# Powered therapy glove, left hand

## Who needs it and why
- A rehabilitation hospital's own workshop builds it for its therapists, about 10 a year.
- Many stroke survivors can close the hand but not open it. This tendon-driven hand exoskeleton straightens the five digits one by one; the wearer closes them.

## What it must do
- Pull on each digit: 17 N steady, 42 N peak.
- At least 0.25 N m at every finger's knuckle, at the steady pull.
- Let a finger close by 150° over its three joints, and the thumb by 80° over its two.
- Full travel in 5 s, unloaded.
- Hold the wrist near neutral, with no more than 30 kPa on the back of the hand at the steady pull.
- Measure the pull on each digit.
- Set the tendons' length, and free any digit with the power off, by hand.

## Limits
- 800 g on the arm.
- Rigid parts end within 250 mm behind the wrist axis, so that the elbow can bend.
- Nothing rigid in the palm.
- The arm can rest on a table with the thumb up.
- Dry therapy rooms.

## What it must fit
- Forearm: 61 x 52 mm at the wrist, 80 x 90 mm near the elbow.
- Gloved finger knuckles: 13 mm from joint axis to surface.
- Bone lengths from the knuckle: index and ring 37, 25, 25 mm; middle 44, 30, 25; little 31, 21, 25; thumb 34, 25.
- The hospital's control box: 6 V, 14 W, 26-pin high-density D-sub cable. It sends a position command for each digit and stops any pull at 30 N.

## Cost
- Parts and bought-in work under €1,500 a glove. The workshop has no budget for tooling.

## Design

### What the pull must do at the joints

The knuckle needs 0.25 N m at 17 N, so the cords must run at least 14.7 mm from its axis. Every millimetre of height also costs travel. At 18 mm over all three joints, 150° takes 2.62 rad x 18 = 47 mm. A 50 mm stroke covers that.

I set the cords 18, 16.5 and 15.5 mm above the three finger joints. The 50 mm then allow 80 + 60 + 28 = 168°. The thumb's cords run at 21 and 18 mm, and 30 mm of stroke allows 44 + 44 = 88°.

### Five drives side by side on the forearm

Motors in the control box, pulling through sheathed cables, would take about 200 g off the arm. But sheaths drag on a weak arm, and their friction changes with every bend. The drives therefore sit on the forearm.

Winches would need a motor, drum, encoder and driver for each digit. Bought linear servos contain all of that except the drum, which they don't need. At ten gloves a year and €1,500 each, they win. Each has a 100:1 gear train, gives 17 N at its best efficiency and 42 N at stall, and moves at 13 mm/s unloaded.

Each measures 102 mm closed. Two rows, one behind the other, would put the rear end some 320 mm behind the wrist. One row keeps it at 220 mm. The four finger servos lie 16° apart on an arc of 75.5 mm radius, which puts the 15 mm wide cases 21 mm apart, centre to centre. The thumb's servo has its own mount on the thumb side.

Each servo is aimed at its first guide, so that the tendon stays within about 3° of the rod. The side load is then 42 x sin 3° = 2.2 N. A pin takes the pull, a clamp holds the case, and a cradle supports the tube's front end. The thumb's cradle stands 23 mm behind that end. As its rod runs out 35 mm at most, the rod's eye overhangs the cradle by 63 mm, against 58 mm on the fingers.

### Keeping the cords off the knuckle

A cord sewn flat on the glove would run 13.4 mm from the knuckle's axis and give only 0.23 N m. A rigid linkage would reach the height, but its hinges must line up with the wearer's joints.

Rows of small guides keep the height without hinges. At each joint a grooved tongue on one guide slides into a hood on the next. The guides butt when the digit is straight, so the tendon can't bend it backward. With a knuckle at 80°, the tongue has left the hood, and the cords run straight from its tip to their bores, 11 mm inside the hood. Bores that slope down toward the finger would cut their lever to about 14 mm, which gives 0.24 N m, and a longer tongue would dig into the finger. So the bores climb by 0.8 mm, to 18.8 mm at the hood's front, and the lever stays at 15 mm. Up to 70° it is about 16 mm or more.

Three 0.8 mm braided polyethylene cords run in 1.5 mm bores and share the 42 N, 14 N each.

### The wrist wants to bend back

The four finger tendons pass on average 42 mm above the wrist axis. At stall they make 4 x 42 N x 42 mm = 7.1 N m. The hand then presses up, 48 mm ahead of the wrist, with 148 N.

Extending the 3 mm ABS splint over the hand fails. That force, 56 mm ahead of the last screw, makes 8.3 N m; on a strip 18 mm wide this is 8,300 / 27 = 307 MPa. A separate stay of 7075 aluminium, 18 x 5 mm, sees 8,300 / 62.5 = 133 MPa at a screw hole, against about 500.

The stay plugs into a nylon saddle on the back of the glove. Its foam pad covers about 35 cm². At the steady pull the hand presses with 60 N, or 17 kPa if the pad bears evenly. A 20 mm strap holds the saddle down at the wrist, with an estimated 166 N at stall. A soft 15 mm strap crosses the palm.

The fingers' first guides straddle 8 mm wide keys on the saddle. With a knuckle fully bent, the cords tip its guide forward. An estimated 95 N lifts the rear, so a 2 mm steel dowel holds it there. The glue alone would peel.

### Feeling each pull, and letting it go

Motor current would be the cheapest force signal, but friction in a 100:1 gear train hides a light pull. Instead a round aluminium sensor, 13 mm across with a 0.8 mm diaphragm and a strain gauge, sits between rod and tendon. A stainless fork joins it to the rod, and a stainless post carries a ring on its far side.

A turnbuckle would set the length finely but free nothing quickly. A 3.2 mm brass bead chain, rated at 120 N, does both jobs: its clasp takes any bead, in steps of 5 mm, and unhooks by hand. A clasp that sits short of its ideal place costs up to 5 mm of stroke. A 30 mm servo would then leave the thumb 25 mm, or 73°. So it has a 50 mm one like the fingers, and uses 30 mm of it from wherever the thumb is straight.

### Wires that move with the rods

Each sensor travels up to 50 mm, and its lead travels with it. The lead is potted in a steel elbow, so that the bend never works at the gauge. It then slides in a nylon tube and forms a loop behind the drives.

A servo and its sensor share one keyed 10-way plug, so the box always reads the digit that it drives. The five plugs sit on a 53 x 40 mm board in a closed box on the little finger's side. With the thumb up, the arm rests on its lid. The lid presses a rubber strip on the thin wires where they enter, and a tongue on it clamps the one thick cable. Each servo has a resetting fuse that holds 0.2 A and trips at 0.4 A, below the 0.45 A stall. These fuses aren't on the modelled board yet.

### Making ten sets

One glove has 39 guides in 18 shapes. Moulds can't pay at 10 to 40 of a shape a year, so guides, saddle, mounts and box are sintered in PA12. This also gives the curved tongues and the fine bores without tooling. Tongues and hoods are built on their side, so that their arcs lie in the layers.

The splint is ABS sheet, cut flat and draped hot, so it bends only about straight lines. The stay is cut from plate. Fork and post are turned in 303 stainless, which machines easily.

### Putting it together, and on

Inserts and stay go into the shell first, then the foam cuff and the elastic wrap. The actuator plate and the thumb mount are screwed on over the wrap. The board follows, then each servo with its sensor. Pad, saddle and straps are sewn to the glove before the guides go on. The cords are threaded back from the fingertips and tied to the clasps. Last, the saddle slides on the stay, one M3 screw locks it, and the clasps are hooked on their chains.

To change a servo, the workshop opens the lid, draws its contacts out of the shared plug, and undoes fork pin, clamp and bracket. Index and middle finger share one cable, so their wires are parted at a splice instead.

### Against the brief

- **Pull:** 17 N is the servo's point of best efficiency; how long it can work there without overheating is to be tested. The servo reaches 42 N, though the control box stops it at 30 N. Chain, stay, fork and post have margin at 42 N: fork and post keep 6.7 and 4 mm² beside their cross holes, so they see 6 and 11 MPa, against some 200 for the steel. Clasps, knots, saddle and sewn guides are to be tested.
- **Knuckle torque:** met before friction, 17 N x 15 mm = 0.255 N m at 80°, but most likely missed there with it. The cords turn 66° over the tongue, which at an assumed friction coefficient of 0.1 takes 11% and leaves 0.23 N m. At 60° it leaves 0.26 N m. Cords about 2 mm higher would make up for it, but they take 3 mm more stroke, and closing has only 1° to spare. So the tendon also needs a finer setting than 5 mm; both have to be worked out before release. The lever is so close to the 14.7 mm that it must be measured on the first glove. What friction takes is to be tested; at 80° only 2% is left for it.
- **Closing:** met for the fingers, 168°, or 151° with the clasp a full bead short. Met for the thumb, 88° either way: its 30 mm and the 5 mm lost make 35 mm, within the 50 mm stroke.
- **Travel time:** met, 50 / 13 = 3.8 s.
- **Wrist and pressure:** to be tested. If only three quarters of the pad bears, it sees 23 kPa.
- **Pull measured, length set by hand:** met.
- **Digit freed by hand:** met with a slack tendon; against the 22 N that the unpowered gears can hold, to be tested.
- **Mass:** about 600 g by estimate, to be weighed.
- **Length:** met by the glove itself, 220 mm. The control cable's plug faces the elbow and may pass 250 mm, so it is to be tested. Only 30 mm is left for its hood, less than a usual straight one takes, so the workshop fits a short one with the cable out at the side. Wire loops reach about 35 mm further back than the rigid parts.
- **Palm:** met, only the soft strap.
- **Resting thumb up:** the lid allows it; comfort is to be tested.
- **Dry rooms:** met. The box is not sealed, so the device can't be washed.
- **Forearm and hand:** met for the sizes given. Other hands need new guides and a new saddle.
- **Supply:** met with one digit pulling, 0.45 A x 6 V = 2.7 W, plus 0.4 W for the gauges. All five at stall take 13.9 of the 14 W, which leaves nothing for the servos' spread. That draw must be measured, and the box may have to start them in turn.
- **Cost:** not costed, so prices for all parts and bought-in work must be added up before release. Bought servos, sintering and sheet parts without moulds serve it.

There are four weak spots, and all stay open. The wrist strap must be closed before any pull, because the ABS shell can't carry the full load alone. Nothing ensures this yet, so the need is missed. The gauges' supply must run through a switch that only the tight strap closes: when it opens, the control box should see broken sensor leads and run the rods out, which is to be tested. Still to be worked out are a switch that feels the strap's tension, its place, and the way of its wires to the board. If the power fails too, the gears still hold up to 22 N a digit; whether the shell bears that is to be tested. Tongues leave their hoods in a full grasp and must find them again, which is why their tips taper. This is to be tried on a hand; if one catches, its hood needs a wider mouth. There is no brake: without power the gears hold about 22 N. If a clasp can't be unhooked against that, it must give way to a release that opens under load. The wires stand some 80 mm above the shell and can catch. That would jerk a weak arm, so a soft cover must go over them, with room for the moving leads. This need is missed too: how the cover stands clear of leads that move up to 50 mm, and where it is fixed, has to be worked out and tried.

The model below doesn't show these changes yet:
- **Needed before release:** strap switch, wire cover, servo fuses, higher knuckle cords and a finer tendon setting.

design.py (build123d, millimetres) builds the pieces and their assembly, and ends with product, the parts list, where each made piece names the folder of its shop programs. Its other words: bodies: what moves as one, the first standing still; joins: how the copies of a body hold; joints: a tree, each at 0 in the pose drawn; stops: copies that meet at the end of a range; couples: gears, screws, belts and cables; cables: drawn only; order: each copy with the way it comes from, and how far; show: about six seconds of the product at work; stands: false if it is held, hung or bolted down; yearly: how many are made in a year; spec: the ratings, loads, sizes and flows of such a product; drives: what moves each axis; tools: tool points with their payload. Part 1 of 3:

FILE: design.py
"""Tendon-driven hand exoskeleton for a left arm.

Five bought linear servos on a forearm splint each straighten one digit, through a tension sensor, a bead chain and three cords
that run in a row of guides on the back of a glove. The splint's stay is screwed into a padded saddle, which is strapped to wrist and palm, and so holds the wrist.
"""
import math
from itertools import accumulate, zip_longest
from typing import NamedTuple

from build123d import *


# ---------------------------------------------------------------- places on the arm (X toward the hand, Z out of the arm's back)
DRIVES = Pos(-155, 0, 204) * Rot(0, 23, 0)  # X along the actuator plate, zero at the finger actuators' rear pins
SPLINT = DRIVES * Pos(0, 0, -7.7) * Rot(0, -3, 0)  # zero on the top of the shell
ARC_CENTRE, ARC_R, ARC_FIRST, ARC_STEP = (-5, -63), 75.5, 9, -16  # the four finger actuators lie on this arc
THUMB_SEAT = Pos(-2, -43, 5) * Rot(39, 0, 0) * Rot(0, 0, -6) * Rot(0, 5.5, 0)  # aimed at the thumb's entry guide
WRIST = (190, 0, -36)  # on the wearer's wrist axis, from the splint's zero

# ---------------------------------------------------------------- cuff, shell and strap
SHELL_T, CUFF_T, NEUTRAL = 3, 6, 0.5
FOLDS = ((9, 0, 45, 18), (18, 4.5, 45, 18), (11, 2, 26, 46))  # flat before the bend, fan of its line, angle, radius on the skin
SHELL_ENDS = ((-23, 194), (-23, 126))  # rear and front end of each bend line
TONGUE = ((194, 9), (200, 5))  # of shell and cuff; it lies over the glove's hem
SHELL_FLAP = ((-23, 8), (102, 8))
CUFF_ENDS = ((-26, 194), (-26, 171), (-26, 170), (-27, 164), (-28, 157), (74, 148))  # the foam lines the whole shell
STAY_REAR, STAY_NECK, STAY_LEG, STAY_T = 107, TONGUE[-1][0], 34, 5  # it lies on the shell, ahead of the actuator plate, and holds the wrist
STAY_W, STAY_TIP_W, STAY_R = 2 * FOLDS[0][0], 14, 3  # the leg tapers, to find its socket
STAY_SCREWS, SINK_D, LOCK_X = (114, 148, 182), 6.72, 28.5  # countersunk from inside the shell; the screw that locks the leg in the saddle
CUFF_FLAP = ((102, 14), (122, 25), (137, 18))
EDGE_R = 5
STRAP_REAR, STRAP_W, STRAP_SKEW, STRAP_T, RIB_H, RIBS, RIB_GAP = 21, 70, 0.16, 1.6, 0.9, 10, 1.6
STRAP_HALF = (  # (y, z) on the rear edge and on the front edge, from the top down
    ((12.5, -0.2), (10.5, -0.1)), ((24.3, -4.8), (21, -2.9)), ((33.5, -13.3), (29.7, -9.5)), ((40.7, -23.3), (36.3, -18.3)), ((44, -35), (39.7, -28.6)), ((44.2, -46.8), (40.4, -39.3)),
    ((43, -58.3), (39.6, -49.9)), ((38, -68.6), (36.6, -60.4)), ((31.6, -78.4), (31.5, -70.7)), ((23.2, -87), (21.6, -76.6)), ((12.2, -92.2), (10.4, -78)))
STRAP_BOTTOM, STRAP_END = (-93.6, -78.5), (((-35.5, -86), (-33, -82)), ((-34, -94), (-30, -91)))
STRAP_LAP = (0.4, 1.7, 3, 3.2, 3.4, 4.5)  # how the outer turn climbs onto the inner one
FOREARM = ((-60, 0, -63.5, 40, 42.5, 0), (-25, 0, -59, 40, 45, 0), (30, 0, -52, 37.5, 43, 0), (100, 0, -44.3, 33.5, 35.3, 0), (130, 0, -41.3, 31.6, 32.2, 0),
           (160, 0, -38.7, 30.5, 29.3, 0), (184, 0, -36.6, 30.5, 26.1, 0), (202, 1, -37, 30.5, 23.6, 0))  # x, y, z, half width, half height, roll
FULLNESS = 2.25

# ---------------------------------------------------------------- hand saddle (zero under the stay's neck); it lies on the glove and carries the fingers' first guides
ARCH_R, ARCH_Y, ARCH_Z, ARCH_TILT = 88, -9, -4.5, 2.5  # its underside follows the back of the hand: radius, crown, and rise toward the knuckles
SADDLE_T, HAND_PAD_T, PAD_LAP = 2.5, 3, 1.5  # the pad stands out beyond the saddle's edges
SADDLE_ROWS = ((-19, 36, 56), (-15, 30, 56), (-9, 25, 56), (-4, 2, 56), (18, 2, 55), (21, 20, 53), (31, 25, 51), (33, 29, 49))  # angle from the crown to the far side, rear, front
PAD_ROWS = tuple((angle + (angle > 0) - (angle < 0), rear - PAD_LAP, front + PAD_LAP) for angle, rear, front in SADDLE_ROWS)
RIM_STITCHES = ((-15, 33), (-17.3, 37.5), (-17.3, 42), (-17.3, 46), (-17.3, 50), (-17.3, 54))  # angle, x; the last four also take the palm strap's end
SADDLE_STITCHES = (*RIM_STITCHES, (-3, 7), (-3, 17), (16.5, 7), (16.5, 17), (23, 24), (30, 28), (-2, 54), (13, 53.5))  # the next four take the wrist strap
SOCKET_WALL, SOCKET_FLANK, SPAR_FRONT, SPAR_H = 1.6, 16, 52, 2  # the spar ties the four rails to the socket
HEEL_REAR, HEEL_R, HEEL_LEAD, HEEL_WALL = 21, 10, 1, 1.2  # behind the two far rails a heel widens it; the gatherers ride up its lead-in
# A rail, in its finger's frame: the guides stand on its shoulders and straddle its key. Its nose stays off the glove by more than the pad gives
RAIL_W, RAIL_LOW, RAIL_END, RAIL_TIP, SHOULDER_END, LEDGE_L, LEDGE_H, GLUE_GAP = 12.4, 8, 7, 13, 15, 1.6, 1.5, 0.05
SOLE, SOLE_END, KEY_W, KEY_TOP, KEY_LEAD = 11.5, 12.5, 8, 16, 0.4
DOWEL_D, DOWEL_L, DOWEL_AT, DOWEL_HOLE = 2, 12, (-16.5, 13.75), 2.1  # bonded in; it holds down the rear of a knuckle guide, which the cords tip forward
LASHING_X, LASHING_Z, THREAD_D = -10, 14.2, 0.4  # knuckle and block guides are also sewn through the rail's key
EAR_X, EAR_SLOT, EAR_BAR_Y, EAR_BAR_D = -29.5, 16, 11, 3  # on the little finger's rail; the palm strap turns back round its bar

# ---------------------------------------------------------------- wrist strap and palm strap: webbing that doesn't stretch, black on the black glove
WEBBING_T, WRIST_STRAP_W, PALM_STRAP_W, WRIST_LAP, PALM_LAP = 1.2, 20, 15, 5, 3  # the laps count rows
WRIST_RING = Pos(3, 0, -31) * Rot(0, 15, 0)
WRIST_STRAP = (  # angle from the top to the far side, radius of the rear edge and of the front edge
    (-240, 37.5, 41), (-215, 39, 34.5), (-195, 38, 31), (-180, 37, 29.5), (-160, 38, 30), (-140, 38, 36), (-120, 36.5, 39.5), (-90, 31, 36.5), (-60, 27.5, 37), (-45, 29, 38), (-32, 32.5, 40),
    (-22, 36.5, 41.5), (-15, 38.5, 44), (-8, 37.5, 43), (8, 37.5, 43), (15, 38.5, 44), (22, 36.3, 40.2), (30, 34, 37.5), (42, 31, 37), (60, 28.5, 38), (80, 29.5, 43.5), (100, 33.5, 43.5))
PALM_STRAP = (  # its rear and its front edge, from the saddle's near rim through the thumb's web, where it gathers, and up the far side
    ((39.5, -33.5, -3), (55.5, -33.5, -2.3)), ((40, -38.5, -4.5), (56, -38.5, -4)), ((43, -41.5, -11), (58, -41, -8.5)), ((52, -44, -25), (64, -42.5, -20)),
    ((61, -48, -37.5), (69, -45.5, -35)), ((64.5, -49, -43), (72, -47, -47.5)), ((65, -43, -44.8), (71, -42, -49.5)), ((65, -32, -47), (70, -32, -51)),
    ((64, -27, -57), (69.5, -25, -54)), ((61.5, -21, -59), (68.5, -20, -52)), ((56, -8, -53), (67.5, -8, -47)), ((51, 8, -51.5), (65.5, 10, -48)),
    ((46, 30, -54.5), (61, 32, -52)), ((42, 46, -51.5), (57, 47, -49.5)), ((40, 55, -46), (55, 56.5, -43.5)), ((38.5, 58.5, -35), (53.5, 60.5, -33)))

# ---------------------------------------------------------------- actuator plate and thumb mount
FIT = 0.3  # in all, between sintered faces and what they hold
PLATE_T, PLATE_REAR, PLATE_FRONT, PLATE_SIDE, PLATE_WINDOW = 3.2, -22, 105, 7.5, (54, 88, 9)  # under the actuators
MOUNT_FRONT, MOUNT_NEAR, MOUNT_FAR = 83, 11, 19
FOOT_D, WASHER_D, WASHER_T, INSERT_D, INSERT_L = 9.6, 7, 0.5, 4, 3
PLATE_FEET = ((-17, 10, 16), (-17, -34, 12), (97, 35, 12), (109, -11, 8))  # x, angle round the shell's shoulder, screw length
MOUNT_FEET = ((8, 40, 16), (74, 33, 12))
M3_LENGTHS, M3_HOLE = (6, 8, 12, 16), 3.4
BRACKET_T, BRACKET_SCREW, BRACKET_TAIL, BRACKET_PEG, NUT_FLATS, NUT_LEDGE = 2.2, -9, -12.5, 3, 7, 2
CLAMP_REAR, CLAMP_T, CLAMP_FREE_T, CLAMP_SCREW = 36.5, 2.2, 1.2, (46, 8.7)  # the hoop's free leg is the thin one
EAR_T, EAR_R, EAR_HOLE = 2.4, 2.3, 2.3  # of the clamp, for an M2 screw
CRADLE_BACK, CRADLE_L, CHEEK_T, CHEEK_H = 9, 6, 1.6, 1.5  # under the tube's front end; the thumb's stands 20 further back
LEAD_R, LEAD_TURN, THUMB_LEAD_TURN = 12, 51, 118  # a sensor's lead runs this far from the rod's axis, and so far round toward the thumb
GUIDE_D, GUIDE_BORE, GUIDE_REAR, GUIDE_SPARE = 2, 1.5, -5, 50  # it slides in a nylon tube, so much longer than the stroke, that keeps it from bowing and springs back from a knock
FAIRLEAD_R, FAIRLEAD_BORE, FAIRLEAD_L, MOUNT_FAIRLEADS_X = 2.2, 2.1, 6, (28, 64)  # the tube is bonded in these eyes

# ---------------------------------------------------------------- junction board, in a closed box on the plate's far side (X toward the hand, Z away from the arm)
BOARD_L, BOARD_W, BOARD_T, BOARD_HOLE, BOARD_SCREWS = 53, 40, 1.6, 2.2, ((13, -16.5), (13, 16.5), (49.5, -16.5), (49.5, 16.5))
BOARD_AT, TRAY_WALL, TRAY_ROOM, BOSS_D = (PLATE_REAR, 53, -41), 1.8, 3, 6.4
SOCKETS = {"thumb": (20, 8), "index": (46, 0), "middle": (33, -8), "ring": (20, -8), "little": (33, 8)}  # a digit's servo and sensor share one plug
SOCKET_L, SOCKET_W, SOCKET_H, SHROUD_T, SOCKET_PITCH, SOCKET_HOLE, BARB = 12, 6.4, 9.6, 0.7, 2, 0.75, 0.6  # JST PUD, 2 x 5 ways
PLUG_FLOOR, PLUG_H, PLUG_ENTRY = 2, 12, 2
DSUB_W, DSUB_H, DSUB_DEPTH, DSUB_LOCKS, DSUB_SHELL, DSUB_LOCK_HOLE = 39.2, 12.5, 8.6, 33.3, (26, 9.2, 6), 3.2  # IEC 60807 shell size A, 26 pins
DSUB_ROWS, DSUB_PITCH, DSUB_HOLE = ((6.83, 8.625, 9), (4.93, 9.77, 9), (3.03, 8.625, 8)), 2.29, 1  # x, y of the first pin, pins
BOX_RIM, LID_T, GRIP_T, JAW_Y, JAW_T, GRIP_BITE = 17, 1.6, 2, -29.2, 5, 0.4  # the wires cross the upper wall in grooves, and the lid presses a rubber strip on them
LID_RIB_H, LID_RIB_END = 4, 0.6  # an arched rib backs that strip, so that the lid doesn't bow off the middle wires
LID_HOLE, LID_SINK_D, LID_BREAK = 2.4, 4.5, 0.5  # M2, ISO 273 medium; its counterbore; the chamfer on the lid's edges
RIBBON_LANES, LEAD_LANES = {"thumb": 14, "ring": 21.2, "little": 38}, {"thumb": 8.8, "ring": 26.2, "middle": 29.9, "little": 43, "index": 46.7}
TRUNK_AT, TRUNK_JAW, TRUNK_END = (-25, 9), 4, 11  # y and z of the pale cable, which a tongue of the lid clamps in the rear wall; where its jacket ends, in a sleeve
JOINT_D, JOINT_BORE, JOINT_L, JOINT_Y = 3, 2.5, 9, -23.5  # in this sleeve a sensor's four fine cores are soldered to tails, which the plug's crimps take

# ---------------------------------------------------------------- bought linear servo of the L12 type (X from the rear pin)
LONG, SHORT, CLOSED = 50, 30, 52  # every servo has the long stroke, of which the thumb uses the short one; from eye to eye it measures 52 and its stroke, when closed
CASE_REAR, CASE_STEP, CASE_FRONT, CASE_W, CASE_LOW, CASE_TOP, CASE_SEAM = 4.5, 33.5, 42.5, 15, 7.3, 10.7, 0.2
EYE_R, EYE_W, EYE_HOLE, PIN_D = 4.5, 6, 4.25, 4  # both eyes take an M4 screw
PIN_HALF = (EYE_W + FIT) / 2 + BRACKET_T
CASE_SCREWS, SCREW_SINK, LEAD_Z, LEAD_DEPTH = ((6.5, -5.2), (6.5, 4.5), (31.3, 8.4), (34.5, -5.2)), 1.2, 7.4, 3
TUBE_REAR, TUBE_W, TUBE_BORE, TUBE_R, TUBE_SPARE, PORT_X, PORT_HOLE, CAP_T = 38, 12, 10.6, 0.5, 9, 4.2, 2.5, 1
ROD_D, ROD_PLAY, ROD_PROUD, NUT_W, NUT_L, END_SPIGOT = 9, 0.1, 0.3, 9.6, 3.5, (6, 4)
# As sold with 100:1 gears: 17 N at its best efficiency, 42 N at most, 13 mm/s unloaded. Unpowered, its gears hold 22 N; above that the servo holds its place under power.
RATED_N, PEAK_N, ROD_SPEED = 17, 42, 13
STALL_A, FUSE_MA = 0.45, 200  # it draws 0.2 A at the rated pull; its resetting fuse holds that, and trips at twice as much

# ---------------------------------------------------------------- from the rod to the cords
FORK_D, FORK_L, FORK_SLOT, FORK_PIN, FORK_DEPTH, PIN_PITCH = 10, 12.5, 6.2, 3.5, 8.1, 0.7  # pin and slot count from the fork's end
STUD_D, STUD_L, STUD_PITCH, STUD_TAPPED, STUD_DRILL, STUD_DRILLED, RELIEF_D, RELIEF_W = 3, 4.5, 0.5, 5.3, 2.5, 6.5, 2.3, 1.1  # M3
SENSOR_D, SENSOR_L, DIAPHRAGM, HUB_D, HUB_L, FLANGE_T = 13, 6, 0.8, 4.5, 0.5, 1.5
SENSOR_FLATS, FLATS_L = 12, 2.5  # for a spanner
CELL_THREAD, CELL_PITCH, CELL_RELIEF, CELL_TAPPED, SPIGOT_L, LEAD_HOLE, LEAD_HOLE_Z = 10, 0.5, 9.3, 3.6, 2.8, 1.5, 4.4  # M10x0.5
GAUGE_D, GAUGE_T = 8, 0.2
POST_D, POST_L, POST_NECK_D, POST_NECK_L, POST_HOLE, POST_EYE = 5.5, 14, 3.6, 4, 1.8, 12
BREAK = 0.3  # on turned edges
RING_R, RING_WIRE, RING_SEAT = 3.1, 1, 2.8
BEAD_D, BEAD_PITCH, BEAD_WIRE, FIRST_BEAD, CLASP_D, CLASP_L, CLASP_WALL = 3.2, 5, 0.7, 6.3, 4.4, 12, 0.5
CORD_D, CORD_BORE = 0.8, 1.5  # braided polyethylene, three to a digit
GATHERER, THUMB_GATHERER = (15, 12, 8), (17, 12, 7)  # length, width, height
GATHERER_SHARE = 0.4
WIRE_D, SENSOR_LEAD_D, TRUNK_D, CORE_D = 1.1, 1, 4, 1  # the pale cable's cores and the sensors' tails are AWG 26
BUSH_D, BUSH_WALL, BUSH_R, BUSH_LEG = 1.4, 0.15, 5, 2.8  # a steel elbow in the sensor's wall; the lead is potted in it, so its bend never works and no pull reaches the gauge

# ---------------------------------------------------------------- glove and guides
CLOTH, PLAY, SEAM, SEW_HOLE, ROOF, FIN = 1, 0.1, 0.3, 1, 1.3, 1.15  # the guides' tongues and hoods
TAPER_L, FIN_TIP, FLARE, FLARE_L = 4, 0.5, 1, 2.5  # a tongue finds a hood that stands 3.9 to one side or 2.9 too low
HEM_LEAN, METACARPAL_L, METACARPAL_DIP = (19, 10), 32, 20  # the first sections lean forward; the bones run down from the knuckles to the wrist
PALM = ((190.5, 0.5, -37.6, 32.4, 28.4, 0), (205, 2.5, -36, 36, 26.2, -4), (218, 5, -33.4, 42, 24.4, -11), (233, 6.5, -31, 46, 21.6, -16),
        (250, 8.5, -29.2, 47, 20.8, -15), (265, 9.5, -28.5, 46.5, 19, -13), (277, 9, -26.5, 44, 14, -12))  # palm side
THENAR = ((-60, -12, -8, 16, 16, 0), (-45, -4, -8, 25, 22, -3), (-28, 2, -10, 32, 22, -8), (-13, 8, -9, 34, 20, -12), (-3, 12, -8, 32, 15.5, -14), (4, 17, -8, 25, 10.5, -14), (9, 21, -8, 19, 6, -14))


class Joint(NamedTuple):
    """A joint of the wearer's hand, and the bridge of guides over it; heights count from its axis."""
    name: str
    full: float  # flexion that it can reach
    share: float  # flexion with the rod right out and all joints bending together
    arm: float  # height of the cords
    peak: float  # top of the guides
    under: float  # top of the arch
    setback: float  # half length of the arch
    tongue: float  # angle that the tongue covers


class Phalanx(NamedTuple):
    """Radii of the glove, and where the hood guide ends: its length, and the height of cords and top there."""
    rear: float
    front: float
    hood: float
    cord: float
    top: float


class Kind(NamedTuple):
    stroke: int  # that the tendon uses
    ridge: float  # radius of the glove at the knuckle, and of the first guides' seat
    width: float  # of the guides
    pitch: float  # of the cords
    back: float  # top of the guides on the hand
    knuckle: float  # length of the guide behind the first joint
    entry: float  # length of the first guide
    gatherer: tuple
    joints: tuple
    phalanges: tuple


# Each joint's share times the height of its cords adds up to the stroke.
FINGER = Kind(LONG, 13.2, 14, 3, 21.5, 19, 14, GATHERER,
              (Joint("MCP", 80, 80, 18, 22, 15.3, 4, 34), Joint("PIP", 80, 60, 16.5, 21, 14, 5, 30), Joint("DIP", 35, 28, 15.5, 20, 13.2, 2, 20)),
              (Phalanx(12, 12, 17, 18.8, 21.2), Phalanx(11.5, 11.5, 12, 15.8, 18.5), Phalanx(11, 11, 19, 14.5, 17.5)))  # the first hood's bores climb, for leverage at 80 degrees
THUMB = Kind(SHORT, 16.5, 16, 4, 23.5, 20, 11, THUMB_GATHERER,
             (Joint("MCP", 44, 44, 21, 25, 18, 3, 22), Joint("IP", 60, 44, 18, 22.3, 15, 3, 22)),
             (Phalanx(15.4, 13.5, 16, 19.2, 21.8), Phalanx(12.4, 11.5, 20, 15.5, 18.8)))
SPACER_L, BLOCK_L, ENTRY_DROP, KNOT_WELL = 7, 12, 1.1, 2.5
TIP_L = 25
SMALL, MEDIUM, LARGE, THUMB_BONES = (31, 21, TIP_L), (37, 25, TIP_L), (44, 30, TIP_L), (34, 25)
INDEX_TAIL = ((50, 32), (49, 26), (47, 20), (46, 15), (44, 10), (43, 6), (42, 2), (42, 0), (40, -3))  # spare beads: swing from plumb, lean forward
THUMB_TAIL = ((0, 40), (0, 50), (0, 50), (0, 45), (0, 38))
SHORT_TAIL = ((-80, 40), (-70, 30))


def on_arc(k):
    return Pos(0, *ARC_CENTRE) * Rot(ARC_FIRST + k * ARC_STEP, 0, 0) * Pos(0, 0, ARC_R)


def knuckle(at, pitch, splay, roll=0):
    return Pos(*at) * Rot(0, pitch, 0) * Rot(0, 0, splay) * Rot(roll, 0, 0)


class Digit(NamedTuple):
    name: str
    kind: Kind
    seat: Location  # of its actuator
    aim: tuple  # splay and lift of the actuator about its rear pin: the tendon stays within 3 degrees of the rod, even with the rod right out
    base: Location  # its first joint, X along the metacarpal
    bones: tuple
    blocks: tuple  # plain guides between the entry and the knuckle guide
    out: float
    beads: int  # free between coupling and clasp
    tail: tuple
    gap: float  # from the gatherer to the entry guide


DIGITS = thumb, index, middle, ring, little = (
    Digit("thumb", THUMB, THUMB_SEAT, (0, 0), knuckle((61, -45, 57), 54, -29, 85), THUMB_BONES, (), 3, 4, THUMB_TAIL, 13),
    Digit("index", FINGER, on_arc(0), (-1.5, 1.2), knuckle((103, -27, 81), 35, -3), MEDIUM, (SPACER_L, BLOCK_L), 15, 2, INDEX_TAIL, 17),
    Digit("middle", FINGER, on_arc(1), (-1.3, 1), knuckle((106, -1, 85.5), 29.5, 0), LARGE, (SPACER_L, BLOCK_L), 8, 2, SHORT_TAIL, 19),
    Digit("ring", FINGER, on_arc(2), (-0.5, 0), knuckle((101.5, 24.5, 85), 21, 3), MEDIUM, (BLOCK_L,), 15, 2, SHORT_TAIL, 16),
    Digit("little", FINGER, on_arc(3), (0, 0.5), knuckle((91.5, 49, 78.5), 21, 7), SMALL, (SPACER_L,), 17, 2, SHORT_TAIL, 15))
FINGERS = DIGITS[1:]

ALONG_X = Rot(0, 90, 0)  # lays a turned piece along the rod
ACROSS = Rot(90, 0, 0)  # a screw whose head is on the thumb side
UP = (Align.CENTER, Align.CENTER, Align.MIN)
DOWN = (Align.CENTER, Align.CENTER, Align.MAX)


def sin(angle):
    return math.sin(math.radians(angle))


def cos(angle):
    return math.cos(math.radians(angle))


def point(place, x=0.0, y=0.0, z=0.0):
    return (place * Pos(x, y, z)).position


def way(place, x=0.0, y=0.0, z=0.0):
    return (point(place, x, y, z) - place.position).normalized()


def block(x0, x1, y0, y1, z0, z1):
    return Solid.make_box(x1 - x0, y1 - y0, z1 - z0, Plane(origin=(x0, y0, z0)))


def bar(d, start, end):
    start, end = Vector(start), Vector(end)
    return Solid.make_cylinder(d / 2, (end - start).length, Plane(origin=start, z_dir=end - start))


def ball(radius, centre=(0, 0, 0)):
    return Pos(centre) * Rot(30, 0, 0) * ALONG_X * Solid.make_sphere(radius)


def prism(outline, width):
    """An outline of (x, z), drawn out evenly to both sides."""
    return Solid.extrude(Face(Wire.make_polygon([(x, -width / 2, z) for x, z in outline])), (0, width, 0))


def turned(outline):
    """An outline of (radius, z), turned about Z."""
    return Solid.revolve(Face(Wire.make_polygon([(r, 0, z) for r, z in outline])), 360, Axis.Z)


def sculpted(rows, inset=0.0, leans=()):
    """A smooth body along X through rounded sections."""
    sections = []
    for (x, y, z, wide, high, roll), lean in zip_longest(rows, leans, fillvalue=0):
        turns = [270 + 15 * k for k in range(24)]
        reach = [(abs(cos(t)) ** FULLNESS + abs(sin(t)) ** FULLNESS) ** (-1 / FULLNESS) for t in turns]
        points = [point(Pos(x, y, z) * Rot(0, lean, 0) * Rot(roll, 0, 0), 0, (wide - inset) * r * cos(t), (high - inset) * r * sin(t)) for t, r in zip(turns, reach)]
        sections.append(Wire([Edge.make_spline(points, periodic=True, parameters=list(range(25)))]))
    return Solid.make_loft(sections)


# ================================================================ splint
class Fold(NamedTuple):
    start: Location  # where the bend begins, on the inside
    flat: Location  # the same place in the blank
    angle: float
    radius: float
    allowance: float

    def at(self, share):
        return self.start * Pos(0, 0, -self.radius) * Rot(-self.angle * share, 0, 0) * Pos(0, 0, self.radius)


def folds(lift, thickness, count):
    """The bends of the far half of a sheet that lies lift above the skin."""
    place, flat, out = Pos(0, 0, lift - SHELL_T - CUFF_T), Location(), []
    for width, fan, angle, radius in FOLDS[:count]:
        step = Pos(0, width, 0) * Rot(0, 0, -fan)
        out.append(Fold(place * step, flat * step, angle, radius + lift, math.radians(angle) * (radius + lift + NEUTRAL * thickness)))
        place, flat = out[-1].at(1), out[-1].flat * Pos(0, out[-1].allowance, 0)
    return out


def panel(corners, rounded=(), radius=EDGE_R):
    face = Face(Wire.make_polygon([(x, y, 0) for x, y in corners]))
    return face.fillet_2d(radius, [v for v in face.vertices() if any(math.dist((v.X, v.Y), c) < 0.01 for c in rounded)]) if rounded else face


def panels(bends, ends, tip, flap):
    """The flat parts of the far half: each one's place, its place in the blank, and its face."""
    top = bends[0].flat.position.Y
    nose = [*((x, -y) for x, y in tip), *tip[::-1]]
    out = [(bends[0].start * Pos(0, -top, 0), Location(), panel([(ends[0][0], -top), *nose, (ends[0][0], top)], nose[1:-1]))]
    for k, bend in enumerate(bends):
        flat, (rear, front) = bend.flat * Pos(0, bend.allowance, 0), ends[2 * k + 1]
        if bend is bends[-1]:
            face = panel([(rear, 0), (front, 0), *flap[::-1]], flap)
        else:
            edge = [point(flat.inverse() * bends[k + 1].flat, x) for x in ends[2 * k + 2][::-1]]
            face = panel([(rear, 0), (front, 0), *((p.X, p.Y) for p in edge)])
        out.append((bend.at(1), flat, face))
    return out


def folded(bends, ends, tip, flap, thickness):
    flats = [Solid.extrude(place * face, way(place, z=1) * thickness) for place, _, face in panels(bends, ends, tip, flap)]
    with BuildPart() as side:
        add(flats[1:])
        for k, bend in enumerate(bends):
            (rear, front), (rear_end, front_end) = ends[2 * k], ends[2 * k + 1]
            cross = bend.start * Face(Wire.make_polygon([(-50, 0, 0), (220, 0, 0), (220, 0, thickness), (-50, 0, thickness)]))
            rolled = Solid.revolve(cross, bend.angle, Axis(point(bend.start, z=-bend.radius), way(bend.start, x=-1)))
            spans = [(bend.at(s), rear + (rear_end - rear) * s, front + (front_end - front) * s) for s in (-0.2, 0, 0.2, 0.4, 0.6, 0.8, 1, 1.2)]
            outline = Solid.make_loft([p * Wire.make_polygon([(a, 0, -1), (b, 0, -1), (b, 0, thickness + 1), (a, 0, thickness + 1)]) for p, a, b in spans])
            add(rolled & outline)
    with BuildPart() as sheet:
        add(side.part)
        mirror(about=Plane.XZ)
        add(flats[0])
    return sheet.part


SHELL_SHEET = folds(CUFF_T, SHELL_T, 1), SHELL_ENDS, TONGUE, SHELL_FLAP, SHELL_T
CUFF_SHEET = folds(0, CUFF_T, 3), CUFF_ENDS, TONGUE, CUFF_FLAP, CUFF_T
SHOULDER_Y, SHOULDER_R = FOLDS[0][0], FOLDS[0][3] + CUFF_T + SHELL_T


def on_shell(x, angle, _length=0):
    """A place on the outside of the shell's shoulder; a positive angle is toward the thumb."""
    return Pos(x, -math.copysign(SHOULDER_Y, angle), -SHOULDER_R) * Rot(angle, 0, 0) * Pos(0, 0, SHOULDER_R)


def foot_height(foot):
    return foot[2] - WASHER_T - INSERT_L


def shell_outside():
    """What the feet of plate and mount stand on; it trims nothing else."""
    crest = SHOULDER_Y + SHOULDER_R * math.tan(math.radians(FOLDS[0][2] / 2))
    with BuildPart() as outside:
        with BuildSketch(Plane.YZ) as section:
            Polygon((crest, 0), (-crest, 0), (-crest - 30, -30), (crest + 30, -30), align=None)
            fillet(section.vertices().group_by(Axis.Y)[-1], SHOULDER_R)
        extrude(amount=130, both=True)
    return outside.part


def make_shell():
    with BuildPart() as shell:
        add(folded(*SHELL_SHEET))
        with Locations(*[on_shell(*foot) * Pos(0, 0, -SHELL_T / 2) for foot in PLATE_FEET + MOUNT_FEET]):
            Cylinder(INSERT_D / 2, SHELL_T + 2, mode=Mode.SUBTRACT)  # for the M3 inserts
        with Locations(*[Pos(x, 0, -SHELL_T) * Rot(180, 0, 0) for x in STAY_SCREWS]):
            CounterSinkHole(M3_HOLE / 2, SINK_D / 2, SHELL_T, 90)
    return shell.part


def make_cuff():
    with BuildPart() as cuff:
        add(folded(*CUFF_SHEET))
    return cuff.part


HAND = SPLINT * Pos(STAY_NECK, 0, 0)
ARCH = Pos(0, ARCH_Y, ARCH_Z) * Rot(0, -ARCH_TILT, 0) * Pos(0, 0, -ARCH_R)  # the axis of the saddle's underside, from there
PAD_EDGE = ARCH * Rot(-PAD_ROWS[0][0], 0, 0)  # Z through the pad's near edge


def stay_outline():
    half, tip = STAY_W / 2, STAY_NECK + STAY_LEG
    corners = [(STAY_REAR, -half), (STAY_NECK, -half), (tip, -STAY_TIP_W / 2), (tip, STAY_TIP_W / 2), (STAY_NECK, half), (STAY_REAR, half)]
    return panel(corners, [corner for corner in corners if corner[0] != STAY_NECK], STAY_R)


def make_wrist_stay():
    with BuildPart() as stay:
        extrude(stay_outline(), amount=STAY_T, dir=(0, 0, 1))
        with Locations(*[(x, 0, STAY_T) for x in STAY_SCREWS]):
            Hole(STUD_D / 2)  # M3
        with Locations((STAY_NECK + LOCK_X, 0, STAY_T)):
            Hole(M3_HOLE / 2)
    return stay.part


def arched(rows, radius, thickness, start=0):
    """A sheet curved about X with this inside radius, through rows of (angle, rear, front); the angle start lies on Z."""
    def across(angle, rear, front, more):
        return Rot(start - angle, 0, 0) * Wire.make_polygon([(rear, 0, radius - more), (front, 0, radius - more), (front, 0, radius + thickness + more), (rear, 0, radius + thickness + more)])

    rolled = Solid.revolve(Face(across(rows[0][0] - 1, -10, 100, 0)), rows[-1][0] - rows[0][0] + 2, Axis((0, 0, 0), (-1, 0, 0)))
    return rolled & Solid.make_loft([across(*row, 2) for row in rows], ruled=True)


def make_hand_pad():
    with BuildPart() as pad:
        add(arched(PAD_ROWS, ARCH_R - HAND_PAD_T, HAND_PAD_T, PAD_ROWS[0][0]))
    return pad.part


def on_rail(digit):
    """A finger's first joint, from the saddle's zero."""
    return HAND.inverse() * digit.base


def rail(digit):
    """A finger's rail: its root on the saddle, its shoulders with a ledge that the guides butt on, the room that the guides take, and its key."""
    rear, seat, half, slope = -ridge_length(digit), SOLE - GLUE_GAP, FINGER.width / 2 + FIT, math.tan(math.radians(METACARPAL_DIP))
    back, chin = rear - LEDGE_L, -RAIL_END - (RAIL_TIP - RAIL_LOW) / slope
    root = prism([(back - RAIL_LOW, 0), (back, RAIL_LOW + 1), (chin - 3, RAIL_LOW + 1), (chin - 3, 0)], RAIL_W)
    shoulders = prism([(back, RAIL_LOW), (back, seat + LEDGE_H), (-SHOULDER_END, seat + LEDGE_H), (-SHOULDER_END, RAIL_TIP - (SHOULDER_END - RAIL_END) * slope), (chin, RAIL_LOW)], RAIL_W)
    shoulders = shoulders.chamfer(LEDGE_H, None, shoulders.edges().filter_by(Axis.X).group_by(Axis.Z)[0])
    key = prism([(rear - PLAY, RAIL_LOW), (rear - PLAY, KEY_TOP), (-RAIL_END, KEY_TOP), (-RAIL_END, RAIL_TIP), (chin, RAIL_LOW)], KEY_W)
    key = key.chamfer(KEY_LEAD, None, key.edges().filter_by(Axis.X).group_by(Axis.Z)[-1])
    return [on_rail(digit) * shape for shape in (root, shoulders, block(rear - GLUE_GAP, 0, -half, half, seat, 30), key)]


def across_key(d, x, z):
    return bar(d, (x, -FINGER.width / 2 - 1, z), (x, FINGER.width / 2 + 1, z))


def lashings(digit):
    """Where a thread passes through guide and key."""
    return [LASHING_X, *([-FINGER.knuckle - (BLOCK_L + SEAM) / 2] if BLOCK_L in digit.blocks else [])]


EAR_BAR = on_rail(little) * Pos(EAR_X, EAR_BAR_Y, (RAIL_LOW + SOLE) / 2)


def strap_ear():
    with BuildPart() as ear:
        with BuildSketch(), GridLocations(EAR_SLOT + EAR_BAR_D, 1, 2, 1), Locations((0, -EAR_BAR_D / 2)):
            RectangleRounded(EAR_BAR_D, EAR_BAR_Y - EAR_BAR_D, 0.5)
        extrude(amount=(SOLE - RAIL_LOW - 2 * PLAY) / 2, both=True)
        add(bar(EAR_BAR_D, (-EAR_SLOT / 2 - 1, 0, 0), (EAR_SLOT / 2 + 1, 0, 0)))
    return ear.part


def heel(front, under):
    """It carries the rails of ring and little finger from the socket, since their guides leave only a thin floor of the spar. Its top steps down under their gatherers."""
    steps = [point(on_rail(d), -ridge_length(d), side * KEY_W / 2, SOLE + LEDGE_H) for d in (little, ring) for side in (1, -1)]
    corner = HEEL_REAR - PLAY, steps[0].Y + PLAY
    with BuildPart() as beam:
        with BuildSketch(Plane.YZ.offset(HEEL_REAR + HEEL_LEAD)) as section:
            Polygon(*((p.Y, p.Z) for p in steps), (STAY_W / 2, STAY_T), (STAY_W / 2, under), (steps[0].Y, under), align=None)
        extrude(amount=front - HEEL_REAR - HEEL_LEAD)
        extrude(section.sketch, amount=-HEEL_LEAD, taper=45)
        extrude(Pos(0, 0, under) * panel([(corner[0], 0), (front, 0), (front, corner[1]), corner], [corner], HEEL_R), amount=STAY_T - under, dir=(0, 0, 1), mode=Mode.INTERSECT)
        add([on_rail(d) * Pos(-ridge_length(d), 0, 0) * block(-HEEL_WALL, -GLUE_GAP, -RAIL_W, KEY_W / 2, SOLE, KEY_TOP) for d in (ring, little)])  # the keys end in these walls
    return beam.part


def make_hand_saddle():
    rear, front, gap = min(row[1] for row in SADDLE_ROWS), STAY_LEG + SOCKET_WALL, FIT / 2
    half, roof = STAY_W / 2 + SOCKET_WALL, STAY_T + gap + SOCKET_WALL
    roots, shoulders, rooms, keys = zip(*map(rail, FINGERS))
    ridge = [point(on_rail(d), (front + SPAR_FRONT) / 2 - on_rail(d).position.X, 0, SOLE + SPAR_H) for d in FINGERS]
    chin = point(on_rail(little), EAR_X, 0, RAIL_LOW + 0.3)
    with BuildPart() as saddle:
        with BuildSketch(Plane.YZ.offset(rear + FIT)) as boss:
            Polygon((half, roof), (-half, roof), (-half - SOCKET_FLANK, -14), (half + SOCKET_FLANK, -14), align=None)
            fillet(boss.vertices().group_by(Axis.Y)[-1], 3)
        extrude(amount=front - rear - FIT)
        add(roots)
        add(ARCH * arched([(angle, start + FIT / 2, end - FIT) for angle, start, end in SADDLE_ROWS], ARCH_R - 10, 45), mode=Mode.INTERSECT)
        with BuildSketch(Plane.YZ.offset(front - 1)):  # the spar; it carries the little finger's rail clear of that knuckle's bone
            Polygon(*((p.Y, p.Z) for p in ridge[::-1]), (ridge[0].Y, chin.Z), (ridge[-1].Y, chin.Z), align=None)
        extrude(amount=SPAR_FRONT - front + 1)
        add(heel(front, chin.Z))
        add(shoulders)
        add(rooms, mode=Mode.SUBTRACT)
        add(keys)
        add(ARCH * bar(2 * ARCH_R + 0.2, (-10, 0, 0), (max(row[2] for row in PAD_ROWS) + FIT, 0, 0)), mode=Mode.SUBTRACT)
        add((ARCH * arched(SADDLE_ROWS, ARCH_R, SADDLE_T)).cut(*rooms))
        add(EAR_BAR * strap_ear())
        with BuildSketch(Plane.XY):  # the stay's tip bears on the end of this socket, and takes the tendons' pull
            Polygon((0, -STAY_W / 2 - gap), (STAY_LEG, -STAY_TIP_W / 2 - gap), (STAY_LEG, STAY_TIP_W / 2 + gap), (0, STAY_W / 2 + gap), align=None)
        extrude(amount=STAY_T + gap, mode=Mode.SUBTRACT)
        with BuildSketch(Plane.YZ.offset(rear)), Locations((0, STAY_T / 2)):  # its lead-in
            Rectangle(STAY_W + 1.3, STAY_T + 1.5)
        extrude(amount=2, taper=30, mode=Mode.SUBTRACT)
        add([bar(WASHER_D - 0.6, (LOCK_X, 0, STAY_T), (LOCK_X, 0, roof)), bar(INSERT_D, (LOCK_X, 0, 0), (LOCK_X, 0, -2 * INSERT_L))], mode=Mode.SUBTRACT)
        add([on_rail(d) * across_key(DOWEL_HOLE, *DOWEL_AT) for d in FINGERS], mode=Mode.SUBTRACT)
        add([on_rail(d) * across_key(SEW_HOLE, x, LASHING_Z) for d in FINGERS for x in lashings(d)], mode=Mode.SUBTRACT)
        add([ARCH * Rot(-angle, 0, 0) * bar(SEW_HOLE + 0.2, (x, 0, ARCH_R - 1), (x, 0, ARCH_R + 12)) for angle, x in SADDLE_STITCHES], mode=Mode.SUBTRACT)
    return saddle.part


def faces_of(rows):
    """For rows of (rear edge, front edge) along a strap: the way that its outer face looks at each."""
    middles = [(rear + front) / 2 for rear, front in rows]
    legs = [(b - a).normalized() for a, b in zip(middles, middles[1:])]
    return [(front - rear).cross(a + b).normalized() for (rear, front), a, b in zip(rows, [legs[0], *legs], [*legs, legs[-1]])]


def lapped(rows):
    """The rows of a second layer on these."""
    return [[edge + out * (WEBBING_T + 2 * PLAY) for edge in row] for row, out in zip(rows, faces_of(rows))]


def webbing(rows):
    half = WEBBING_T / 2
    corners = [(rear - out * half, front - out * half, front + out * half, rear + out * half) for (rear, front), out in zip(rows, faces_of(rows))]
    steps = [0, *accumulate((c + d - a - b).length for (a, b), (c, d) in zip(rows, rows[1:]))]
    edges = [Edge.make_spline(list(line), parameters=steps) for line in zip(*corners)]
    sides = [Face.make_surface_from_curves(a, b) for a, b in zip(edges, [*edges[1:], edges[0]])]
    return Solid(Shell([*sides, *(Face(Wire.make_polygon(corners[k])) for k in (0, -1))])).fix()


def make_wrist_strap():
    """It is sewn over the saddle's socket, goes round the glove's hem, and closes on itself under the wrist."""
    ring = [[point(WRIST_RING * Rot(-angle, 0, 0), side * WRIST_STRAP_W / 2, 0, r) for side, r in ((-1, rear), (1, front))] for angle, rear, front in WRIST_STRAP]
    with BuildPart() as strap:
        add(webbing([*ring, *lapped([ring[-1], *ring])[1:WRIST_LAP + 1]]))
    return strap.part


def make_palm_strap():
    """It is sewn to the saddle's near rim, comes up through the ear on the far side, and closes on itself."""
    run = [[Vector(rear), Vector(front)] for rear, front in PALM_STRAP][::-1]
    turn = [[point(EAR_BAR * Rot(angle, 0, 0), side * PALM_STRAP_W / 2, 0, (EAR_BAR_D + WEBBING_T) / 2) for side in (-1, 1)] for angle in range(-90, 91, 45)]
    with BuildPart() as strap:
        add(webbing([*lapped([turn[-1], *run])[PALM_LAP:0:-1], *turn, *run]))
    return strap.part


def strap_section(along, thickness):
    """The strap starts low on the thumb side, runs under the arm and over the shell, and closes on itself."""
    share = along / STRAP_W
    mix = lambda a, b: Vector(0, *a) * (1 - share) + Vector(0, *b) * share
    far = [mix(*pair) for pair in STRAP_HALF]
    near = [Vector(0, -p.Y, p.Z) for p in far]
    lap = [p + Vector(0, -lift, 0) for p, lift in zip(near[3:], STRAP_LAP)]
    path = [*near[5:], mix(*((0, z) for z in STRAP_BOTTOM)), *far[::-1], Vector(0, 0, 0), *near[:3], *lap, *(mix(*pair) for pair in STRAP_END)]
    runs = [(path[min(k + 1, len(path) - 1)] - path[max(k - 1, 0)]).normalized() for k in range(len(path))]
    steps = list(range(len(path)))
    sides = [[p + Vector(0, run.Z, -run.Y) * t for p, run in zip(path, runs)] for t in (0, thickness)]
    inner, outer = [[Vector(STRAP_REAR + along - STRAP_SKEW * p.Z, p.Y, p.Z) for p in side] for side in sides]
    return Wire([Edge.make_spline(inner, parameters=steps), Edge.make_line(inner[-1], outer[-1]), Edge.make_spline(outer[::-1], parameters=steps), Edge.make_line(outer[0], inner[0])])


def make_strap():
    rib = STRAP_W / RIBS
    stations = [(k * rib + x, STRAP_T + h) for k in range(RIBS) for x, h in ((0, 0), (RIB_GAP / 2, RIB_H), (rib - RIB_GAP / 2, RIB_H))] + [(STRAP_W, STRAP_T)]
    with BuildPart() as strap:
        add(Solid.make_loft([strap_section(*station) for station in stations], ruled=True))
        with Locations(on_shell(*MOUNT_FEET[1])):
            Cylinder(FOOT_D / 2 + 0.3, 12, mode=Mode.SUBTRACT)  # punched for the mount's foot, which keeps the strap from creeping
    return strap.part


def make_forearm():
    with BuildPart() as arm:
        add(sculpted(FOREARM))
    return arm.part


def feet(places, frame):
    """Posts that stand on the shell, their screw holes, and the shell that trims them, in the given frame."""
    to_frame = frame.inverse() * SPLINT
    posts = [to_frame * on_shell(*f) * bar(FOOT_D, (0, 0, -2), (0, 0, foot_height(f))) for f in places]
    holes = [to_frame * on_shell(*f) * turned([(0, -3), (M3_HOLE / 2, -3), (M3_HOLE / 2, foot_height(f)), (WASHER_D / 2 + 0.3, foot_height(f)), (WASHER_D / 2 + 0.3, 25), (0, 25)]) for f in places]
    return posts, holes, to_frame * shell_outside()


def splayed(d):
    """The place of a digit's rear bracket on the plate."""
    return d.seat * Rot(0, 0, d.aim[0])


def aimed(d):
    return splayed(d) * Rot(0, -d.aim[1], 0)


def fixings(d, frame=Location()):
    """What aims and holds an actuator: boss for the bracket, pad for the clamp and cradle for the tube; and the holes for the inserts and the bracket's peg."""
    top, under, half = -CASE_LOW, -CASE_LOW - PLATE_T, (TUBE_W + FIT) / 2
    flat, tilted, x = frame.inverse() * splayed(d), frame.inverse() * aimed(d), tube_front(d.kind.stroke) - CRADLE_BACK
    cradle = block(x, x + CRADLE_L, -half - CHEEK_T, half + CHEEK_T, under, CHEEK_H - TUBE_W / 2) - block(x, x + CRADLE_L, -half, half, -TUBE_W / 2, 0)
    bosses = [flat * bar(8, (BRACKET_SCREW, 0, top - 5.5), (BRACKET_SCREW, 0, top)), tilted * cradle, tilted * bar(BOSS_D, (*CLAMP_SCREW, top - 4), (*CLAMP_SCREW, top)),
              tilted * block(CLAMP_REAR, CLAMP_SCREW[0], -PLATE_SIDE, CLAMP_SCREW[1] + EAR_R, top - 2, top)]
    holes = [flat * bar(INSERT_D, (BRACKET_SCREW, 0, top - 6), (BRACKET_SCREW, 0, top + 1)), tilted * bar(3, (*CLAMP_SCREW, top - 6), (*CLAMP_SCREW, top + 1)),
             flat * bar(BRACKET_PEG + FIT, (0, 0, top - 4), (0, 0, top + 1))]
    return bosses, holes


def lead_turn(d):
    return Rot(THUMB_LEAD_TURN if d is thumb else LEAD_TURN, 0, 0)


def lead_line(d):
    """X along a sensor's lead, in its actuator's frame."""
    return lead_turn(d) * Pos(0, 0, LEAD_R)


def fairlead(d, x):
    """An eye for the lead's tube, and its bore."""
    return [lead_line(d) * bar(size, (x, 0, 0), (x + FAIRLEAD_L, 0, 0)) for size in (2 * FAIRLEAD_R, FAIRLEAD_BORE)]


def make_lead_guide(stroke):
    with BuildPart() as tube:
        with BuildSketch(Plane.YZ):
            Circle(GUIDE_D / 2)
            Circle(GUIDE_BORE / 2, mode=Mode.SUBTRACT)
        extrude(amount=stroke + GUIDE_SPARE)
    return tube.part


BOARD = Plane(BOARD_AT, (1, 0, 0), (0, 1, 0)).location  # the middle of its rear edge, on its underside; Y points down
ROOM_HALF, ROOM_FRONT, TRAY_FLOOR = (BOARD_W + FIT) / 2, BOARD_L + FIT, -TRAY_ROOM - TRAY_WALL
TRAY_HALF, BOX_FRONT, BOX_TOP = ROOM_HALF + TRAY_WALL, ROOM_FRONT + TRAY_WALL, JAW_Y - JAW_T
LID_SCREWS = [(x, y) for y in (BOX_TOP + BOSS_D / 2, ROOM_HALF + BOSS_D / 2) for x in (BOSS_D / 2, BOX_FRONT - BOSS_D / 2)]
GRIP_SPAN = BOSS_D + FIT, BOX_FRONT - BOSS_D - FIT


def box_outline():
    corners = [(0, BOX_TOP), (BOX_FRONT, BOX_TOP), (BOX_FRONT, ROOM_HALF + BOSS_D), (BOX_FRONT - BOSS_D, ROOM_HALF + BOSS_D), (BOX_FRONT - BOSS_D - 4, TRAY_HALF),
               (BOSS_D + 4, TRAY_HALF), (BOSS_D, ROOM_HALF + BOSS_D), (0, ROOM_HALF + BOSS_D)]
    return panel(corners, corners, BOSS_D / 2)


def in_groove(d):
    """Height of a wire of this diameter in the jaw."""
    return BOX_RIM + GRIP_BITE - d / 2


def tray():
    y, z = TRUNK_AT
    with BuildPart() as box:
        extrude(Pos(0, 0, TRAY_FLOOR) * box_outline(), amount=BOX_RIM - TRAY_FLOOR, dir=(0, 0, 1))
        add(block(0, BOX_FRONT, BOX_TOP, -TRAY_HALF, TRAY_FLOOR, BOARD_T), mode=Mode.SUBTRACT)  # room for the little finger's servo
        add(block(0, ROOM_FRONT, -ROOM_HALF, ROOM_HALF, 0, BOX_RIM), mode=Mode.SUBTRACT)
        add(block(1.2, BOARD_L - 1, 1 - BOARD_W / 2, BOARD_W / 2 - 1, -TRAY_ROOM, 0), mode=Mode.SUBTRACT)
        add(block(TRUNK_JAW, ROOM_FRONT, JAW_Y, -ROOM_HALF, BOARD_T + TRAY_WALL, BOX_RIM), mode=Mode.SUBTRACT)  # for the leads' joints
        add([bar(BOSS_D, (*at, -TRAY_ROOM), (*at, 0)) for at in BOARD_SCREWS])
        add([bar(BOSS_D - FIT, (*at, BOARD_T + TRAY_WALL), (*at, BOX_RIM)) for at in LID_SCREWS[:2]])
        add([bar(3, (*at, TRAY_FLOOR), (*at, 0)) for at in BOARD_SCREWS], mode=Mode.SUBTRACT)  # for the M2 inserts
        add([bar(3, (*at, BOX_RIM - INSERT_L - 1.5), (*at, BOX_RIM)) for at in LID_SCREWS], mode=Mode.SUBTRACT)
        with BuildSketch(Plane.YZ), Locations((y, z + BOX_RIM / 2)):
            SlotCenterToCenter(BOX_RIM, TRUNK_D, rotation=90)
        extrude(amount=TRUNK_JAW, mode=Mode.SUBTRACT)
        for lanes, d, count in ((RIBBON_LANES, WIRE_D, len(RIBBON)), (LEAD_LANES, SENSOR_LEAD_D, 1)):
            half = (count * d + PLAY) / 2
            add([block(x - half, x + half, BOX_TOP, JAW_Y, in_groove(d) - d / 2, BOX_RIM) for x in lanes.values()], mode=Mode.SUBTRACT)
    return box.part


def lid_rib():
    ends = [(x, LID_T + LID_RIB_END) for x in (0, BOX_FRONT)]
    with BuildPart() as rib:
        with BuildSketch(Plane.XZ.offset(ROOM_HALF)):
            with BuildLine():
                Polyline(ends[0], (0, 0), (BOX_FRONT, 0), ends[1])
                ThreePointArc(ends[1], (BOX_FRONT / 2, LID_T + LID_RIB_H), ends[0])
            make_face()
        extrude(amount=-BOX_TOP - ROOM_HALF)
        extrude(box_outline(), amount=BOX_RIM, dir=(0, 0, 1), mode=Mode.INTERSECT)
        chamfer(rib.faces().sort_by(Axis.Z)[-1].edges(), LID_BREAK)
    return rib.part

def make_box_lid():
    """It covers board and plugs, clamps every wire, and is what the arm lies on with the thumb up."""
    (y, z), under, half = TRUNK_AT, BOX_RIM + GRIP_T, (TRUNK_D - FIT) / 2
    with BuildPart() as lid:
        extrude(Pos(0, 0, BOX_RIM) * box_outline(), amount=GRIP_T + LID_T, dir=(0, 0, 1))
        chamfer(lid.faces().sort_by(Axis.Z)[-1].edges(), LID_BREAK)
        add(Pos(0, 0, under) * lid_rib())
        add([block(TRAY_WALL, ROOM_FRONT, -ROOM_HALF, ROOM_HALF, BOX_RIM, under), block(*GRIP_SPAN, BOX_TOP, -ROOM_HALF, BOX_RIM, under)], mode=Mode.SUBTRACT)
        add(block(0, TRAY_WALL, FIT / 2 - ROOM_HALF, ROOM_HALF - FIT / 2, BOARD_T + DSUB_H + FIT, BOX_RIM))  # closes the wall over the D-sub
        add(block(0, TRUNK_JAW, y - half, y + half, z + TRUNK_D / 2 - GRIP_BITE, BOX_RIM))
        chamfer(lid.edges().filter_by(Axis.X).filter_by_position(Axis.Z, 0, BOX_RIM - 1), 0.4)
        with Locations(*[(*at, under + LID_T + LID_RIB_H) for at in LID_SCREWS]):
            CounterBoreHole(LID_HOLE / 2, LID_SINK_D / 2, LID_T + LID_RIB_H)
    return lid.part


def make_wire_grip():
    with BuildPart() as strip:
        Box(GRIP_SPAN[1] - GRIP_SPAN[0] - FIT, JAW_T, GRIP_T, align=UP)
    return strip.part


def make_actuator_plate():
    def facets(depth):
        half = (ARC_R - depth) * math.tan(math.radians(-ARC_STEP / 2))
        corners = [point(index.seat, 0, -half, -depth), *(point(d.seat, 0, half, -depth) for d in FINGERS[:-1]), point(little.seat, 0, CLAMP_SCREW[1] + 3.5, -depth)]
        return [(p.Y, p.Z) for p in corners]

    def section(*points):
        return [(p.Y, p.Z) for p in points]

    top, under = facets(CASE_LOW), facets(CASE_LOW + PLATE_T)
    posts, foot_holes, shell = feet(PLATE_FEET, DRIVES)
    side_foot, front_foot = (DRIVES.inverse() * SPLINT * on_shell(*f) for f in PLATE_FEET[2:])
    start, end, width = PLATE_WINDOW
    with BuildPart() as legs:
        with BuildSketch(Plane.YZ.offset(side_foot.position.X - FOOT_D / 2 + 0.5)):  # this web carries the foot that stands beside the plate
            Polygon(*section(point(side_foot, z=-2), point(side_foot, y=12, z=-5), point(index.seat, 0, 3, -CASE_LOW - 1), point(index.seat, 0, -PLATE_SIDE, -CASE_LOW - 0.3),
                             point(side_foot, z=foot_height(PLATE_FEET[2]) - 0.3)), align=None)
        extrude(amount=FOOT_D - 1.5)
        add(posts)
        add(front_foot * block(-FOOT_D, 0, -FOOT_D / 2, FOOT_D / 2, -2, foot_height(PLATE_FEET[3])))  # carries the foot that stands ahead of the plate
        add(shell, mode=Mode.SUBTRACT)
    with BuildPart() as plate:
        with BuildSketch(Plane.YZ.offset(PLATE_REAR)):
            Polygon(*under, *top[::-1], align=None)
        extrude(amount=PLATE_FRONT - PLATE_REAR)
        add(index.seat * block(PLATE_REAR, end, -15, -PLATE_SIDE, -15, 0), mode=Mode.SUBTRACT)  # room for the thumb mount
        add(index.seat * block(start, end, -15, -width / 2, -15, 0), mode=Mode.SUBTRACT)
        for digit in FINGERS[1:]:
            with BuildSketch(Plane(digit.seat * Pos((start + end) / 2, 0, 0))):
                SlotOverall(end - start, width)
            extrude(amount=-12, mode=Mode.SUBTRACT)
        add(BOARD * tray())
        with BuildSketch(Plane.YZ.offset(PLATE_REAR)):  # from the plate's far edge to the tray
            Polygon(*section(point(BOARD, 0, 4 - TRAY_HALF, TRAY_FLOOR), point(BOARD, 0, 0.5 - TRAY_HALF, -TRAY_ROOM), point(little.seat, 0, CLAMP_SCREW[1] + 2.5, -CASE_LOW - 0.1),
                             point(little.seat, 0, CLAMP_SCREW[1], -CASE_LOW - PLATE_T + 0.1)), align=None)
        extrude(amount=BOARD_L)
        add(legs.part)
        for digit in FINGERS:
            add(fixings(digit)[0])
        for digit in FINGERS:
            add(fixings(digit)[1], mode=Mode.SUBTRACT)
        add(foot_holes, mode=Mode.SUBTRACT)
    return plate.part


def make_thumb_mount():
    posts, foot_holes, shell = feet(MOUNT_FEET, DRIVES * THUMB_SEAT)
    bosses, holes = fixings(thumb, THUMB_SEAT)
    eyes, bores = zip(*(fairlead(thumb, x) for x in MOUNT_FAIRLEADS_X))
    with BuildPart() as mount:
        with BuildSketch(Plane.XY.offset(-CASE_LOW)) as plan:
            Polygon((PLATE_REAR + 1, -MOUNT_NEAR), (MOUNT_FRONT - 10, -MOUNT_NEAR), (MOUNT_FRONT, -MOUNT_NEAR + 4), (MOUNT_FRONT, MOUNT_FAR), (MOUNT_FRONT - 14, MOUNT_FAR),
                    (MOUNT_FRONT - 28, CLAMP_SCREW[1] + 3.5), (CLAMP_REAR, CLAMP_SCREW[1] + 3.5), (CLAMP_REAR - 8, PLATE_SIDE), (PLATE_REAR + 1, PLATE_SIDE), align=None)
            fillet(plan.vertices(), 2)
        extrude(amount=-PLATE_T)
        add(block(PLATE_REAR + FOOT_D / 2, CLAMP_SCREW[0], -1.5, 1.5, -CASE_LOW - 5.5, -CASE_LOW - 1))  # stiffening rib
        add([post - shell for post in posts])
        sunk = point((DRIVES * THUMB_SEAT).inverse() * SPLINT * on_shell(*MOUNT_FEET[0]), z=foot_height(MOUNT_FEET[0]))
        add(bar(FOOT_D + 2, (sunk.X, sunk.Y, sunk.Z - 3), (sunk.X, sunk.Y, -CASE_LOW - 1)))  # the wall round the screw head that is sunk under the servo
        add([*bosses, *eyes])
        add([*holes, *foot_holes, *bores], mode=Mode.SUBTRACT)
    return mount.part


def make_rear_bracket():
    half, floor = PIN_HALF, -CASE_LOW
    with BuildPart() as bracket:
        with BuildSketch(Plane.XZ):
            Circle(EYE_R - 0.3)
            Polygon((0.3 - EYE_R, 0), (-EYE_R - 1, floor + BRACKET_T), (-EYE_R - 1, floor), (EYE_R - 0.3, floor), (EYE_R - 0.3, 0), align=None)
            Circle(EYE_HOLE / 2, mode=Mode.SUBTRACT)
        extrude(amount=half, both=True)
        add(block(-10, 10, BRACKET_T - half, half - BRACKET_T, floor + BRACKET_T, 10), mode=Mode.SUBTRACT)
        with BuildSketch(Plane.XY.offset(floor)) as tail:
            with Locations((BRACKET_TAIL, 0)):
                Rectangle(-BRACKET_TAIL, 2 * half, align=(Align.MIN, Align.CENTER))
            fillet(tail.vertices().group_by(Axis.X)[0], 3)
            with Locations((BRACKET_SCREW, 0)):
                Circle(M3_HOLE / 2, mode=Mode.SUBTRACT)
        extrude(amount=BRACKET_T)
        with BuildSketch(Plane.XZ.offset(-half)):  # half a hexagon keeps the pin's nut from turning
            with Locations((0, floor)):
                Rectangle(2 * EYE_R - 0.6, -floor - 2, align=(Align.CENTER, Align.MIN))
            RegularPolygon((NUT_FLATS + FIT) / 2, 6, major_radius=False, mode=Mode.SUBTRACT)
        extrude(amount=-NUT_LEDGE)
        add(Pos(0, 0, floor) * turned([(0, 0), (0, -2), (BRACKET_PEG / 2 - 0.3, -2), (BRACKET_PEG / 2, -1.7), (BRACKET_PEG / 2, 0)]))  # clocks it on the plate
    return bracket.part


def make_tube_clamp():
    half = (CASE_W + FIT) / 2
    with BuildPart() as clamp:
        with BuildSketch(Plane.YZ.offset(CLAMP_REAR)) as hoop:
            with Locations((-half - CLAMP_FREE_T, -CASE_LOW)):
                Rectangle(2 * half + CLAMP_FREE_T + CLAMP_T, 2 * CASE_LOW + CLAMP_T, align=(Align.MIN, Align.MIN))
            fillet(hoop.vertices().group_by(Axis.Y)[-1], 1.5)
        extrude(amount=CASE_FRONT - CLAMP_REAR)
        with BuildSketch(Plane.XY.offset(-CASE_LOW)):
            with Locations(CLAMP_SCREW):
                Circle(EAR_R)
            Polygon((CASE_FRONT - 2, half), (CLAMP_SCREW[0], half), (CLAMP_SCREW[0], CLAMP_SCREW[1] + EAR_R), (CASE_FRONT - 2, half + CLAMP_T + 0.3), align=None)
            with Locations(CLAMP_SCREW):
                Circle(EAR_HOLE / 2, mode=Mode.SUBTRACT)
        extrude(amount=EAR_T)
        eye, bore = fairlead(index, CLAMP_REAR)
        add(eye)
        add([bore, block(CLAMP_REAR, CASE_FRONT, -half, half, -CASE_LOW, CASE_LOW)], mode=Mode.SUBTRACT)
    return clamp.part


# ================================================================ junction board
def socket_pins():
    return [(SOCKET_PITCH * (row - 0.5), SOCKET_PITCH * (k - 2)) for k in range(5) for row in (0, 1)]


def dsub_pins():
    return [(x, y - k * DSUB_PITCH) for x, y, count in DSUB_ROWS for k in range(count)]


DSUB_LOCK_AT = [(DSUB_ROWS[1][0], side * DSUB_LOCKS / 2) for side in (1, -1)]
